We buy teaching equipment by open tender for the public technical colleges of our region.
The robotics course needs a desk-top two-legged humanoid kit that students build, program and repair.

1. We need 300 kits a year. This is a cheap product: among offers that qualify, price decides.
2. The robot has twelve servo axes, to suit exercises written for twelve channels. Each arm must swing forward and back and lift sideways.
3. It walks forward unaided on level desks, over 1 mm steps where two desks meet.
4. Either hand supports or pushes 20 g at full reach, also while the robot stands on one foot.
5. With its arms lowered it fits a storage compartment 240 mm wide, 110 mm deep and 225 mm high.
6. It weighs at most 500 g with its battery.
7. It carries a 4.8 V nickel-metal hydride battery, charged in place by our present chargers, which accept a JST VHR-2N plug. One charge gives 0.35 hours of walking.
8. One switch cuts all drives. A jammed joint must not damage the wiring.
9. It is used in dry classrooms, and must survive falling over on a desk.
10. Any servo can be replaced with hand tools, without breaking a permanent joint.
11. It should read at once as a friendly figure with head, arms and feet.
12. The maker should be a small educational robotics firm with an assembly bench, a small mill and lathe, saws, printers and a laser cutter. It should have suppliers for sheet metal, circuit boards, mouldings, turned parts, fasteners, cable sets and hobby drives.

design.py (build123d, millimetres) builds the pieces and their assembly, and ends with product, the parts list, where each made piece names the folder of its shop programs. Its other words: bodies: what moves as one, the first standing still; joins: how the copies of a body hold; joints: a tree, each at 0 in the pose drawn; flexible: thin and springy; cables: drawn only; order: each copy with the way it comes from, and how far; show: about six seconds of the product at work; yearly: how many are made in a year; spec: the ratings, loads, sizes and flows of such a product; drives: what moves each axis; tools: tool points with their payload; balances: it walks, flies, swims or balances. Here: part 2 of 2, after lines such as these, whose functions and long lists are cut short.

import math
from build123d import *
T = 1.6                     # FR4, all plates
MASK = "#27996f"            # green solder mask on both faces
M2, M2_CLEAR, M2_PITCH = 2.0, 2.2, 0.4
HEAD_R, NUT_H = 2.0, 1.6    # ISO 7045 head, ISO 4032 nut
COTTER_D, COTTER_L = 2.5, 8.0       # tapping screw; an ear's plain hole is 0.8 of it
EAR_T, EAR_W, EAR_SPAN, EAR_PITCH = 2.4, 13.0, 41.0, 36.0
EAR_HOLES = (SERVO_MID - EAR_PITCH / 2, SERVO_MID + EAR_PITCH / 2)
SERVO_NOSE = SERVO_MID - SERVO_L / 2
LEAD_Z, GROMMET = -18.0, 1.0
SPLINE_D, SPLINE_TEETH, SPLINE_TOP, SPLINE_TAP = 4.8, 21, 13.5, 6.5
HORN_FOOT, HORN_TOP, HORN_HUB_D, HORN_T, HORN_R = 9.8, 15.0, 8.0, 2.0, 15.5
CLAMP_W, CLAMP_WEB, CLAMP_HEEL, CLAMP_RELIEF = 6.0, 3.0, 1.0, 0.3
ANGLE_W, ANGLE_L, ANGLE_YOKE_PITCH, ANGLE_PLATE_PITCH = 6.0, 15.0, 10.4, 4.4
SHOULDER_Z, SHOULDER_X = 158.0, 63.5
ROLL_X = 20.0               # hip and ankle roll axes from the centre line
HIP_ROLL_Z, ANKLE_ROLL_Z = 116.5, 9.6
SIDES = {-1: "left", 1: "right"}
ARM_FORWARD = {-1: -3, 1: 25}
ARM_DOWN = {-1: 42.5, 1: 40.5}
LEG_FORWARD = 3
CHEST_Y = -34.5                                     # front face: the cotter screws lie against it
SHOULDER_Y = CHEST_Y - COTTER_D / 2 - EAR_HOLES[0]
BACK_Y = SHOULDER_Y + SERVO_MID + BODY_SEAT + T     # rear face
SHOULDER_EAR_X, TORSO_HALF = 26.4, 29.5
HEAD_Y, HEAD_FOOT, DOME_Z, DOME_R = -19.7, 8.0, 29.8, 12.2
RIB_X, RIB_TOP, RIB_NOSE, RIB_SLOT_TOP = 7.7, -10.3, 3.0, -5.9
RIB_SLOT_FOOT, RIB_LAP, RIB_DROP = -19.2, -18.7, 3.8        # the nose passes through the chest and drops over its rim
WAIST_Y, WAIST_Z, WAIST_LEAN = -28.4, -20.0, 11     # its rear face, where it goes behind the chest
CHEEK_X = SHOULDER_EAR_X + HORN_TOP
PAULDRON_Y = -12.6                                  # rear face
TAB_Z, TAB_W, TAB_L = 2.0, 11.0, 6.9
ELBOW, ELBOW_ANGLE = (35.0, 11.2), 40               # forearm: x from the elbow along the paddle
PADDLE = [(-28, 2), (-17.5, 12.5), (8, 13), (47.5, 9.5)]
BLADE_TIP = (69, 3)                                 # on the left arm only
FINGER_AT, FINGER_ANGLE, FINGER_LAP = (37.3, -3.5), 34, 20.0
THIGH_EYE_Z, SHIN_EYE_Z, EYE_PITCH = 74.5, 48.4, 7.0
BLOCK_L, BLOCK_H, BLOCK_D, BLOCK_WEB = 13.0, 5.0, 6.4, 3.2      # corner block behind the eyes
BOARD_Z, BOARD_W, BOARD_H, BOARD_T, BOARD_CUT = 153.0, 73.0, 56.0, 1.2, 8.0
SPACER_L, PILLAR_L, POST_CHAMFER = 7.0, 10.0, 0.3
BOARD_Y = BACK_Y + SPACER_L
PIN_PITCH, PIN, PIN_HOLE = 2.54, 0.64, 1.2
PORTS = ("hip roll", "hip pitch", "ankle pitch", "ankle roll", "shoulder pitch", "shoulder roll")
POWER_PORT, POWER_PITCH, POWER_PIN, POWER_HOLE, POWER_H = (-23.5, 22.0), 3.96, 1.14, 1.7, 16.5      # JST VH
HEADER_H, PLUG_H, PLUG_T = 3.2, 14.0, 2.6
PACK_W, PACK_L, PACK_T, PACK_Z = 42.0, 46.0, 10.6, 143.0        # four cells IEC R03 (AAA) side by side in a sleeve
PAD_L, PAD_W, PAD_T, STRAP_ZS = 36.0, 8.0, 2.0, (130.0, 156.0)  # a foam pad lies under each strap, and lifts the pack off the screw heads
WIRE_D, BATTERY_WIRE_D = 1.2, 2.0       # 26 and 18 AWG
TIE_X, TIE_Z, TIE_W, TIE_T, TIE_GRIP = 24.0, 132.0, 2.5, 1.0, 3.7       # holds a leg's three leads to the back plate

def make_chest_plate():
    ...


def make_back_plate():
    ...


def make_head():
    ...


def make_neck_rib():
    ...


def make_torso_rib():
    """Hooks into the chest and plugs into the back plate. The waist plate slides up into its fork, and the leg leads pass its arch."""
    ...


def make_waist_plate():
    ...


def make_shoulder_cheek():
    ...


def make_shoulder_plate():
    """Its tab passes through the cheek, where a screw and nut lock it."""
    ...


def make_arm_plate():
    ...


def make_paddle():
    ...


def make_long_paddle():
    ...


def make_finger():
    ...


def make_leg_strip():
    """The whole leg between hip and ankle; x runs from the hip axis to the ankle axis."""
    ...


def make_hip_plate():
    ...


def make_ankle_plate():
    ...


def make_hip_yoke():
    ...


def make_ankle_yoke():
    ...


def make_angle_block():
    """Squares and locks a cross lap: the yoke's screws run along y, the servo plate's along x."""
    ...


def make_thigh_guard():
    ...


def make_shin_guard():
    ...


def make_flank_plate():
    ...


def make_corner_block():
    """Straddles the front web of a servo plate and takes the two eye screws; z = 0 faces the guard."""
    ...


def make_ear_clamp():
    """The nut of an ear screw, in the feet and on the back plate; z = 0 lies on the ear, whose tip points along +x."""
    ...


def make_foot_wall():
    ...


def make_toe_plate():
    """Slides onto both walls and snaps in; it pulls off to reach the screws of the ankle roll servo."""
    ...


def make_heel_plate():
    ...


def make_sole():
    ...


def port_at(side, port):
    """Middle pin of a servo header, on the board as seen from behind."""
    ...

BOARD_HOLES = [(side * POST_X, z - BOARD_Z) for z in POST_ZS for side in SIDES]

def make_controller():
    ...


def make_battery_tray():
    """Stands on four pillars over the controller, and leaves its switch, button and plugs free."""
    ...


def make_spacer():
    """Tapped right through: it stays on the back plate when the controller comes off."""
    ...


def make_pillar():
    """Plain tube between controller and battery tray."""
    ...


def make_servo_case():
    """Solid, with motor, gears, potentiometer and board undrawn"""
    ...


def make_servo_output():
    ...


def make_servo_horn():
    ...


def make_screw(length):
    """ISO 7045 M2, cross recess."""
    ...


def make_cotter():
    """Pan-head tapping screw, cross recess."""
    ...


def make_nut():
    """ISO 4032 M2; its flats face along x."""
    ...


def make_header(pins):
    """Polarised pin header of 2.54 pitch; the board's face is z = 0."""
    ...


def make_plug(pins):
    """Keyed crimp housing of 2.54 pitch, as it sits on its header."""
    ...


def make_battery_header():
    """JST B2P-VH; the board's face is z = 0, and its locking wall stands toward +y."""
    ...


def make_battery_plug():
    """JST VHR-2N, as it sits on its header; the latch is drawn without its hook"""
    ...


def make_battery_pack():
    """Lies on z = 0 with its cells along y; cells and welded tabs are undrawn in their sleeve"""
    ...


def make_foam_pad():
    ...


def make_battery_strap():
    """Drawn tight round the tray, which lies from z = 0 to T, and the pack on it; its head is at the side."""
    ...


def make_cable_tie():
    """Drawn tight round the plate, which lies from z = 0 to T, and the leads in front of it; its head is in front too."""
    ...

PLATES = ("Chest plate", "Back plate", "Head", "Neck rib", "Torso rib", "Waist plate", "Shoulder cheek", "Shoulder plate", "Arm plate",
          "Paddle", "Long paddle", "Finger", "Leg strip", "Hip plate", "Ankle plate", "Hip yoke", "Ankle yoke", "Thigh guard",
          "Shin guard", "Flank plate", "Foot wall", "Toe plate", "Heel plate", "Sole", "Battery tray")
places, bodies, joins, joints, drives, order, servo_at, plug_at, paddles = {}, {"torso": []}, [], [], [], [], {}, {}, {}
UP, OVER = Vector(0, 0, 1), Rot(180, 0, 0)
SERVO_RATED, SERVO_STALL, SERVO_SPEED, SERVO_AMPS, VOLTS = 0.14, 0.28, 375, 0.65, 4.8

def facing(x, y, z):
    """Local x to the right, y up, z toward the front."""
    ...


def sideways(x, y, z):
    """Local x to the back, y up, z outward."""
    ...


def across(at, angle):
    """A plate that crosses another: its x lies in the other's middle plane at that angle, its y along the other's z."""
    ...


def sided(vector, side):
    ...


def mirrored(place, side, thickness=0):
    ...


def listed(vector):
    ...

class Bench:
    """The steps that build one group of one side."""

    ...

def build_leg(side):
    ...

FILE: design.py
def build_arm(torso):
    side = torso.side
    swung = Pos(0, SHOULDER_Y, SHOULDER_Z) * Rot(-ARM_FORWARD[side], 0, 0)
    front = swung * facing(SHOULDER_X, PAULDRON_Y, 0)
    arm, servo = Bench(side), front * Rot(0, 0, -ARM_DOWN[side]) * Pos(0, 0, -HORN_TOP)
    plate = arm.put("Arm plate", "arm", servo)
    arm.put("Finger", "arm", servo * across(FINGER_AT, -FINGER_ANGLE), (1, 0, 0), 42, [plate])
    blade = servo * across(ELBOW, -ELBOW_ANGLE) * Pos(0, 0, -T / 2)
    piece, tip = ("Long paddle", BLADE_TIP[0]) if side < 0 else ("Paddle", PADDLE[-1][0])
    paddles[arm.put(piece, "arm", blade, -UP, glued=[plate])] = sided((blade * Pos(tip, 0, 0)).position, side)
    arm.servo("shoulder roll", "arm", "shoulder", servo, -UP, posed=-ARM_DOWN[side])
    arm.ear_bolts("arm", servo * Pos(0, 0, T))
    bracket = Bench(side)
    cheek = bracket.put("Shoulder cheek", "shoulder", swung * sideways(CHEEK_X, 0, 0))
    bracket.put("Shoulder plate", "shoulder", front, (1, 0, 0), glued=[cheek])
    bracket.bolt("shoulder", front * Pos(CHEEK_X - HEAD_R - SHOULDER_X, TAB_Z, T), "Screw M2x4", T)
    bracket.horn("shoulder pitch", "shoulder")
    bracket.horn("shoulder roll", "shoulder")
    torso.put_group("bracket", bracket, Location(), (1, 0, 0), 15)
    torso.centre_screw("shoulder pitch", "shoulder")
    torso.put_group("forearm", arm, front, -UP, 12)
    torso.centre_screw("shoulder roll", "shoulder")


BOARD = Plane((0, BOARD_Y, BOARD_Z), (-1, 0, 0), (0, 1, 0)).location
TRAY_AT = BOARD * Pos(0, 0, BOARD_T + PILLAR_L)
PACK_AT = TRAY_AT * Pos(0, PACK_Z - BOARD_Z, T + PAD_T)


def build_front():
    """Chest, neck rib and head are one glued group; the torso ribs hook into it dry."""
    front = Bench()
    chest = front.put("Chest plate", "torso", facing(0, CHEST_Y + T, SHOULDER_Z))
    ribs = [Bench(side, front.steps).put_by("Torso rib", "torso", sideways(RIB_X - T / 2, 0, SHOULDER_Z), [(0, RIB_DROP, 0), (8, 0, 0)]) for side in SIDES]
    neck = front.put("Neck rib", "torso", sideways(-T / 2, 0, SHOULDER_Z), (0, 1, 0), 20, [chest])
    front.put("Head", "torso", facing(0, HEAD_Y + T, SHOULDER_Z), (0, 1, 0), 20, [neck])
    return front, ribs


def build_robot():
    middle, halves = Bench(1, order), [Bench(side, order) for side in SIDES]
    back = middle.put("Back plate", "torso", facing(0, BACK_Y, SHOULDER_Z))

    # on the bare back plate: the spacers, and two releasable ties, which are closed from the front once the leg leads lie in them
    feet = [BOARD * Pos(x, y, -SPACER_L) for x, y in BOARD_HOLES]
    for foot in feet:
        middle.put("Spacer", "torso", foot)
        middle.put("Screw M2x5", "torso", foot * Pos(0, 0, -T) * OVER)
    shoulder, hip = sideways(SHOULDER_EAR_X, SHOULDER_Y, SHOULDER_Z), facing(ROLL_X, BACK_Y - T - EAR_T, HIP_ROLL_Z)
    for half in halves:
        half.tie("Cable tie", facing(TIE_X, BACK_Y, TIE_Z), [back])
        half.servo("hip roll", "torso", "thigh", hip, (0, -1, 0), 16)
        half.ear_bolts("torso", hip)
        half.servo("shoulder pitch", "torso", "shoulder", shoulder, (-1, 0, 0), 12, ARM_FORWARD[half.side])
        half.ear_clamp("torso", shoulder, EAR_HOLES[1])

    # the front plugs into the back plate; a tapping screw bites in each front ear, and lies across the chest as a cotter
    front, ribs = build_front()
    middle.put_group("front", front, Location(), (0, -1, 0), 40)
    for half in halves:
        half.put("Cotter screw", "torso", shoulder * Pos(EAR_HOLES[0], 0, TORSO_HALF - SHOULDER_EAR_X), travel=12)

    # controller and battery tray, by four screws through pillars into the spacers
    board = Bench()
    controller = board.put("Controller", "torso", BOARD)
    sockets = {(side, port): ("Servo", port_at(side, port)) for side in SIDES for port in PORTS} | {"power": ("Battery", POWER_PORT)}
    headers = {key: board.put(f"{kind} header", "torso", BOARD * Pos(*at, BOARD_T)) for key, (kind, at) in sockets.items()}
    joins.extend([header, controller, "solder"] for header in headers.values())
    middle.put_group("controller", board, BOARD, UP, 12)
    for foot in feet:
        middle.put("Pillar", "torso", foot * Pos(0, 0, SPACER_L + BOARD_T))
    tray = middle.put("Battery tray", "torso", TRAY_AT)
    for x, y in BOARD_HOLES:
        middle.put("Screw M2x16", "torso", TRAY_AT * Pos(x, y, T), travel=20)
    for z in STRAP_ZS:
        middle.put("Foam pad", "torso", TRAY_AT * Pos(0, z - BOARD_Z, T), glued=[tray])
    pack = middle.put("Battery pack", "torso", PACK_AT)
    for z in STRAP_ZS:
        middle.tie("Battery strap", TRAY_AT * Pos(0, z - BOARD_Z, 0), [tray, pack])

    # All plugs go in before any horn goes on its spline. Switched on with its start button held, the controller turns each servo to
    # the middle of its joint's range; the horn goes on at the nearest tooth, 8.6 degrees off at most, and a stored trim takes up the rest.
    for key, (kind, at) in sockets.items():
        plug_at[key] = BOARD * Pos(*at, BOARD_T)
        joins.append([middle.put(f"{kind} plug", "torso", plug_at[key], travel=10), headers[key], "press"])
    for half in halves:
        half.put_group("whole leg", build_leg(half.side), Location(), (0, -1, 0), 45)
        half.centre_screw("hip roll", "thigh")
    for half in halves:
        build_arm(half)
    waist = middle.put("Waist plate", "torso", facing(0, WAIST_Y, SHOULDER_Z + WAIST_Z) * Rot(-WAIST_LEAN, 0, 0), (0, -1, 0), 28)
    joins.extend([waist, rib, "snap"] for rib in ribs)


build_robot()


# ================================================================ Leads
def under_tie(layer):
    """A leg's leads lie flat on each other under their tie, layer 0 against the back plate."""
    return [(TIE_X + x, BACK_Y - T - (layer + 0.5) * TIE_GRIP / 3, TIE_Z) for x in (-TIE_W, 0, TIE_W)]


# The loop that an arm's lead pays out as the arm swings
ARM_SLACK = [(50.5, 12, 163), (52, 11.5, 154), (52, 13, 150), (51.5, 17, 148.5), (50.5, 21, 150), (49, 22.5, 154), (45.5, 22.5, 161), (43, 25, 165)]
ROUTES = {
    "hip roll": {"torso": [(5.5, 13, 118.5), (4.5, 13, 124), (10, 13, 128), (24, 13, 126), (32, 13, 125.8), (38.5, 20, 127)]},
    "hip pitch": {"thigh": [(42, -17.5, 87.5), (45.5, -18.5, 81), (45, -11, 74.5), (37, 4, 69), (25, 11.5, 71), (14, 11, 78), (12, 10, 92)],
                  "torso": [(8, 5, 103), (3, -4, 106.3), (2.4, -10, 115), (3, -10.5, 124), (9, -8.5, 129), (16, -5.2, 132),
                            *under_tie(0), (32, -4.8, 131.2), (42, -7, 129), (50, -7, 136), (50, 3, 144), (42.5, 19, 140)]},
    "ankle pitch": {"shin": [(41, -20.5, 36), (39.5, -21, 43), (38, -12, 49), (38, 4, 53), (36, 18, 56)], "leg": [(28, 27, 62), (18, 26, 69)],
                    "thigh": [(12.5, 19, 77), (10.5, 14, 87)],
                    "torso": [(5, 8, 97), (2.4, -6, 102), (2.4, -14.2, 113), (3, -14.5, 126), (9, -13, 131.5), (16, -6.8, 132.3),
                              *under_tie(1), (33, -7.2, 132.5), (41, -9, 136), (45.5, -6, 145), (45.5, 7, 150), (42, 21, 147)]},
    "ankle roll": {"foot": [(7.8, 13.8, 9.6), (6.5, 17.5, 10), (7, 24, 14)], "shin": [(10, 28, 22.5), (18, 31, 29), (29, 33, 38), (28, 35, 50), (18, 35, 57)],
                   "leg": [(9, 31, 66)], "thigh": [(5.5, 19, 80)],
                   "torso": [(2.6, 6, 91), (2.4, -8, 97.5), (2.4, -18.3, 111), (3, -18.5, 128), (9, -17, 134), (16, -8.4, 132.6),
                             *under_tie(2), (32, -9, 134), (36.5, -10.5, 140.5), (39, -5, 148), (40.5, 7, 154), (40.5, 21, 153.5)]},
    "shoulder pitch": {"torso": [(7.3, -36, 158), (4.6, -37.1, 158), (1.9, -36, 158), (0.8, -33.3, 158), (0.9, -31.5, 158), (1, -28, 158), (1.5, -22, 158.5),
                                 (2.5, -14, 161), (2.8, -9, 171), (7, -8, 180), (17, -6, 183), (31, -4, 184), (40, 4, 177), (41, 19, 163)]},
    "left shoulder roll": {"arm": [(53, -1.5, 170)], "shoulder": [(49.5, -0.5, 176)], "torso": [(47, 3.5, 182.5), (47, 10.5, 182), (49, 13, 173), *ARM_SLACK]},
    "right shoulder roll": {"arm": [(52.5, -0.3, 159.5)], "shoulder": [(49, -3, 165)],
                            "torso": [(48, -8, 172), (46.5, -8.5, 180), (45, -3, 184.5), (46, 5, 182), (48, 11, 173), *ARM_SLACK]},
}
PLUG_LOOP = [(11, 7), (9.4, 10.9), (5.5, 12.5), (1.6, 10.9), (0, 7)]      # outward and back from the plug
WIRES = ("black", "red", "white")       # ground, supply, pulses: pins 1 to 3


def headings(points, first, last):
    """The direction of a smooth line at each of its points."""
    chords = [(b - a).normalized() for a, b in zip(points, points[1:])]
    return [first] + [(a + b).normalized() for a, b in zip(chords, chords[1:])] + [last]


def wire(colour, diameter, on, points, first, last):
    return {"d": diameter, "finish": f"{colour} plastic",
            "through": [[body, listed(p), listed(way)] for body, p, way in zip(on, points, headings(points, first, last))]}


def twisted(flat, ways, at, width, run):
    """A flat lead twists over a run of points, so that at one point its wires lie side by side along width."""
    twist = (math.degrees(math.atan2(flat[at].cross(width).dot(ways[at]), flat[at].dot(width))) + 90) % 180 - 90
    return [v.rotate(Axis((0, 0, 0), way), twist * min(1, max(0, 1 - (at - k) / run))) for k, (v, way) in enumerate(zip(flat, ways))]


def lead(side, joint):
    """The three wires of a flat lead. They lie side by side, and twist and fan out to the pins behind the plug."""
    servo, _, body = servo_at[side, joint]
    servo, plug = Plane(mirrored(servo, side)), Plane(plug_at[side, joint])
    route = [(link, *point) for link, points in (ROUTES.get(joint) or ROUTES[f"{SIDES[side]} {joint}"]).items() for point in points]
    socket = plug.from_local_coords((0, 0, HEADER_H + PLUG_H))
    line = [servo.from_local_coords((SERVO_NOSE - GROMMET, 0, LEAD_Z)), *[Vector(side * x, y, z) for _, x, y, z in route],
            *[socket + Vector(side * x, y, 0) for x, y in PLUG_LOOP], socket]
    on = [body, *[Bench(side).body(point[0]) for point in route]] + ["torso"] * (len(PLUG_LOOP) + 1)
    ways, flat = headings(line, -servo.x_dir, -plug.z_dir), [servo.y_dir]
    for way in ways[1:]:
        flat.append((flat[-1] - way * flat[-1].dot(way)).normalized())
    for k, (_, x, _, z) in enumerate(route):
        if z == TIE_Z and abs(x - TIE_X) <= TIE_W:
            flat = twisted(flat, ways, k, UP, 3)
    flat = twisted(flat, ways, len(line) - 1, plug.x_dir, 5)
    gaps = [math.copysign(gap, flat[-1].dot(plug.x_dir)) for gap in [WIRE_D] * (len(line) - 1) + [PIN_PITCH]]
    return [wire(colour, WIRE_D, on, [p + v * gap * (k - 1) for p, v, gap in zip(line, flat, gaps)], ways[0], ways[-1])
            for k, colour in enumerate(WIRES)]


def battery_leads():
    """From the pack's upper end to the battery plug; pin 2 is plus."""
    top, plug = PACK_Z + PACK_L / 2, Plane(plug_at["power"])
    minus, plus = (plug.from_local_coords((x, 0, POWER_H)) for x in (-POWER_PITCH / 2, POWER_PITCH / 2))
    red = [(5, 25.5, top), (5.5, 28, 172), (8.5, 35, 175.5), (15, 39, 175.5), (20.5, 35, 175), (21.5, 29, 175), plus]
    black = [(-15.5, 25.5, top), (-15.5, 23, 181), (-8, 21, 191.5), (5, 24, 193), (15.5, 35, 190), (22.5, 41.5, 184), (25, 39, 177.5), (25.5, 32, 175), minus]
    return [wire(colour, BATTERY_WIRE_D, ["torso"] * len(line), [Vector(p) for p in line], UP, -plug.z_dir)
            for colour, line in (("red", red), ("black", black))]


def copies(piece, shape):
    return [place * shape for place in places[piece]]


if __name__ == "__main__":
    assembly = Compound(children=[
        *copies("Back plate", make_back_plate()),  # Back plate
        *copies("Chest plate", make_chest_plate()),  # Chest plate
        *copies("Head", make_head()),  # Head
        *copies("Neck rib", make_neck_rib()),  # Neck rib
        *copies("Torso rib", make_torso_rib()),  # Torso rib
        *copies("Waist plate", make_waist_plate()),  # Waist plate
        *copies("Shoulder cheek", make_shoulder_cheek()),  # Shoulder cheek
        *copies("Shoulder plate", make_shoulder_plate()),  # Shoulder plate
        *copies("Arm plate", make_arm_plate()),  # Arm plate
        *copies("Paddle", make_paddle()),  # Paddle
        *copies("Long paddle", make_long_paddle()),  # Long paddle
        *copies("Finger", make_finger()),  # Finger
        *copies("Hip yoke", make_hip_yoke()),  # Hip yoke
        *copies("Angle block", make_angle_block()),  # Angle block
        *copies("Hip plate", make_hip_plate()),  # Hip plate
        *copies("Thigh guard", make_thigh_guard()),  # Thigh guard
        *copies("Leg strip", make_leg_strip()),  # Leg strip
        *copies("Ankle plate", make_ankle_plate()),  # Ankle plate
        *copies("Ankle yoke", make_ankle_yoke()),  # Ankle yoke
        *copies("Shin guard", make_shin_guard()),  # Shin guard
        *copies("Flank plate", make_flank_plate()),  # Flank plate
        *copies("Corner block", make_corner_block()),  # Corner block
        *copies("Ear clamp", make_ear_clamp()),  # Ear clamp
        *copies("Foot wall", make_foot_wall()),  # Foot wall
        *copies("Toe plate", make_toe_plate()),  # Toe plate
        *copies("Heel plate", make_heel_plate()),  # Heel plate
        *copies("Sole", make_sole()),  # Sole
        *copies("Controller", make_controller()),  # Controller
        *copies("Battery tray", make_battery_tray()),  # Battery tray
        *copies("Spacer", make_spacer()),  # Spacer
        *copies("Pillar", make_pillar()),  # Pillar
        *copies("Servo case", make_servo_case()),  # Servo case
        *copies("Servo output", make_servo_output()),  # Servo output
        *copies("Servo horn", make_servo_horn()),  # Servo horn
        *copies("Servo header", make_header(3)),  # Servo header
        *copies("Servo plug", make_plug(3)),  # Servo plug
        *copies("Battery header", make_battery_header()),  # Battery header
        *copies("Battery plug", make_battery_plug()),  # Battery plug
        *copies("Battery pack", make_battery_pack()),  # Battery pack
        *copies("Foam pad", make_foam_pad()),  # Foam pad
        *copies("Battery strap", make_battery_strap()),  # Battery strap
        *copies("Cable tie", make_cable_tie()),  # Cable tie
        *copies("Screw M2x4", make_screw(4)),  # Screw M2x4
        *copies("Screw M2x5", make_screw(5)),  # Screw M2x5
        *copies("Screw M2x6", make_screw(6)),  # Screw M2x6
        *copies("Screw M2x8", make_screw(8)),  # Screw M2x8
        *copies("Screw M2x16", make_screw(16)),  # Screw M2x16
        *copies("Cotter screw", make_cotter()),  # Cotter screw
        *copies("Black screw M2x6", make_screw(6)),  # Black screw M2x6
        *copies("Black screw M2x8", make_screw(8)),  # Black screw M2x8
        *copies("Nut M2", make_nut()),  # Nut M2
    ])


def tapped(x, top, bottom):
    return {"male": False, "d": M2, "pitch": M2_PITCH, "from": [x, 0, top], "to": [x, 0, bottom]}


def tapped_across(way, z):
    ends = [[end * ANGLE_W / 2 * v for v in way] + [z] for end in (1, -1)]
    return {"male": False, "d": M2, "pitch": M2_PITCH, "from": ends[0], "to": ends[1]}


def stance(lean, stride, swing, lift=0, tilt=0):
    """A pose of the walk. The legs lean together to put the weight on one foot, and the hips give back a tilt, which lifts the other foot.
    The legs stride from the upright with their soles level; the arms swing against them, and lift."""
    angles = {"hip roll": lean - tilt, "ankle roll": -lean, "hip pitch": stride, "ankle pitch": -stride, "shoulder pitch": -swing}
    both = {"hip pitch": -LEG_FORWARD, "ankle pitch": LEG_FORWARD, "shoulder roll": lift}
    return {f"{name} {joint}": side * angles.get(joint, 0) + both.get(joint, 0) for side, name in SIDES.items() for joint in PORTS}


def step(way, before):
    """With both feet down, lean over the left foot (1) or the right (-1); only then lift the other, swing it forward, and set it down."""
    pose = lambda ahead, tilt: stance(LEAN * way, STRIDE * ahead, ARM_SWING * ahead, 10, tilt * way)
    return [{"move": pose(before, 0), "seconds": 0.9}, {"move": pose(before, TILT), "seconds": 0.4},
            {"move": pose(way, TILT), "seconds": 0.6}, {"move": pose(way, 0), "seconds": 0.4}]


LEAN, TILT, STRIDE, ARM_SWING = 13, 7, 10, 40
SERVO = (f"micro servo 28 x 14, {VOLTS} V, {SERVO_STALL} N m at {SERVO_AMPS} A, 0.16 s for 60 degrees, 200 degrees between its stops, "
         "potentiometer feedback, ball-raced output, lead 300 long")

product = {
    "name": "Twelve-servo biped humanoid kit",
    "yearly": 300,
    "pieces": {
        **{name: {"folder": name.lower().replace(" ", "_"), "material": "FR4", "finish": f"{MASK} plastic"} for name in PLATES},
        "Controller": {"folder": "controller", "material": "FR4", "finish": "black plastic"},
        "Corner block": {"folder": "corner_block", "material": "acetal (POM)", "finish": "black plastic",
                         "threads": [tapped(x, 0, -BLOCK_D) for x in (-EYE_PITCH / 2, EYE_PITCH / 2)]},
        "Angle block": {"folder": "angle_block", "material": "aluminium 6061-T6", "finish": "black anodised aluminium",
                        "threads": [tapped_across(way, end * pitch / 2) for way, pitch in (((0, 1), ANGLE_YOKE_PITCH), ((1, 0), ANGLE_PLATE_PITCH)) for end in (-1, 1)]},
        "Ear clamp": {"folder": "ear_clamp", "material": "aluminium 6061-T6", "finish": "black anodised aluminium",
                      "threads": [tapped(0, -CLAMP_RELIEF, -CLAMP_WEB - T)]},
        "Spacer": {"folder": "spacer", "material": "aluminium 6061-T6", "finish": "aluminium", "threads": [tapped(0, SPACER_L, 0)]},
        "Pillar": {"folder": "pillar", "material": "aluminium 6061-T6", "finish": "aluminium"},
        "Servo case": {"bought": SERVO, "finish": "#1c1a1b plastic", "material": "ABS", "grams": 15},
        "Servo output": {"bought": SERVO, "finish": "white plastic", "material": "acetal (POM)", "grams": 0.7, "threads": [tapped(0, SPLINE_TOP, SPLINE_TOP - SPLINE_TAP)]},
        "Servo horn": {"bought": "single-arm servo horn, 21 teeth", "finish": "white plastic", "material": "PA6", "grams": 0.4},
        "Servo header": {"bought": "polarised pin header connector, 3 pins, 2.54 mm, 3 A", "finish": "white plastic", "grams": 0.35},
        "Servo plug": {"bought": "keyed plug connector, 3 crimp terminals, 2.54 mm, 3 A", "finish": "black plastic", "grams": 0.4},
        "Battery header": {"bought": "locking pin header connector JST B2P-VH, 2 pins, 3.96 mm, 10 A", "finish": "white plastic", "grams": 0.6},
        "Battery plug": {"bought": "latching plug connector JST VHR-2N, 2 crimp terminals, 3.96 mm, 10 A", "finish": "white plastic", "grams": 0.9},
        "Battery pack": {"bought": "NiMH battery pack, 4 high-rate AAA cells with welded tabs, 4.8 V, 600 mAh, 0.12 ohm, 8 A peak, 18 AWG leads",
                         "finish": "black plastic", "grams": 48},
        "Foam pad": {"bought": "self-adhesive foam strip 36 x 8 x 2", "material": "foam", "finish": "black rubber", "grams": 0.1},
        "Battery strap": {"bought": "releasable cable tie 2.5 x 150", "material": "PA6", "finish": "black plastic", "flexible": True, "grams": 0.4},
        "Cable tie": {"bought": "releasable cable tie 2.5 x 100, cut off", "material": "PA6", "finish": "black plastic", "flexible": True, "grams": 0.1},
        **{f"Screw M2x{length}": {"bought": f"ISO7045 M2x{length}"} for length in (4, 5, 6, 8, 16)},
        "Cotter screw": {"bought": f"TAPPING {COTTER_D:g}x{COTTER_L:g}"},
        "Black screw M2x6": {"bought": "ISO7045 M2x6", "finish": "blackened steel"},
        "Black screw M2x8": {"bought": "ISO7045 M2x8", "finish": "blackened steel"},
        "Nut M2": {"bought": "ISO4032 M2"},     # nuts, and screws in blocks, clamps and spacers, are locked with lacquer
    },
    "bodies": bodies,
    # Glue is epoxy, in laps that are left free of mask, and only within groups that never part; no glue is broken to reach a servo.
    "joins": joins,
    "joints": sorted(joints, key=lambda joint: PORTS.index(joint["name"].split(" ", 1)[1])),
    # On one foot the hip roll servo bears 0.10 N m, 0.115 while the other foot lifts, and 0.13 with the payload on the far paddle
    "drives": drives,
    "tools": [{"on": copy, "at": listed(tip), "payload_kg": 0.02} for copy, tip in paddles.items()],
    "balances": True,
    # Supply: the pack, 4.8 V, by two 18 AWG leads and a 10 A plug to J13 of the controller; it is charged in place through that plug.
    # The walk takes 1.5 A at 4.5 V. Twelve stalled servos ask for 7.8 A; through the 0.16 ohm of pack and wiring they get 6 A at 3.8 V.
    # Servo rail, 4.8 V, 7.8 A: J13, fuse F13 (8 A), main switch SW1 (two poles of 6 A), and for each port a resettable fuse F1 to F12
    # (holds 0.75 A, trips at 1.5) and a load switch U3 to U14 to pin 2 of J1 to J12. SW1 is the stop: it cuts all drives. At switch-on the servos start in turn.
    # Logic rail, 3.3 V, 20 mA: from the servo rail through D1 and regulator U2 to processor U1, start button SW2 and lamp D2.
    # Each servo holds its own bridge and potentiometer and has no brake. Its one lead (26 AWG, 2.2 A) bears its 0.65 A at stall:
    # hip roll J1 and J7, hip pitch J2 and J8, ankle pitch J3 and J9, ankle roll J4 and J10, shoulder pitch J5 and J11,
    # shoulder roll J6 and J12, left and right. Pin 3 has the pulses from U1, pin 1 is ground, through a shunt of 0.1 ohm.
    # U1 reads the shunts. If a port draws over 0.45 A for 2 s, U1 opens its load switch and stops its pulses until SW2 is pressed.
    # Each lead is cut to its way before its plug is crimped on, so none is left over: hip roll 90, hip pitch 255, ankle pitch 290,
    # ankle roll 300, shoulder pitch 160, shoulder roll 145.
    "cables": [wire for side in SIDES for joint in PORTS for wire in lead(side, joint)] + battery_leads(),
    "order": order,
    "show": [*step(1, 0), *step(-1, 1), {"move": stance(0, -STRIDE, 0, 95), "seconds": 1.2}, {"move": stance(0, -STRIDE, 0), "seconds": 0.8}],
    "spec": {"grams": 400, "size": [None, None, 200], "volts": VOLTS, "run_hours": 0.35},
}
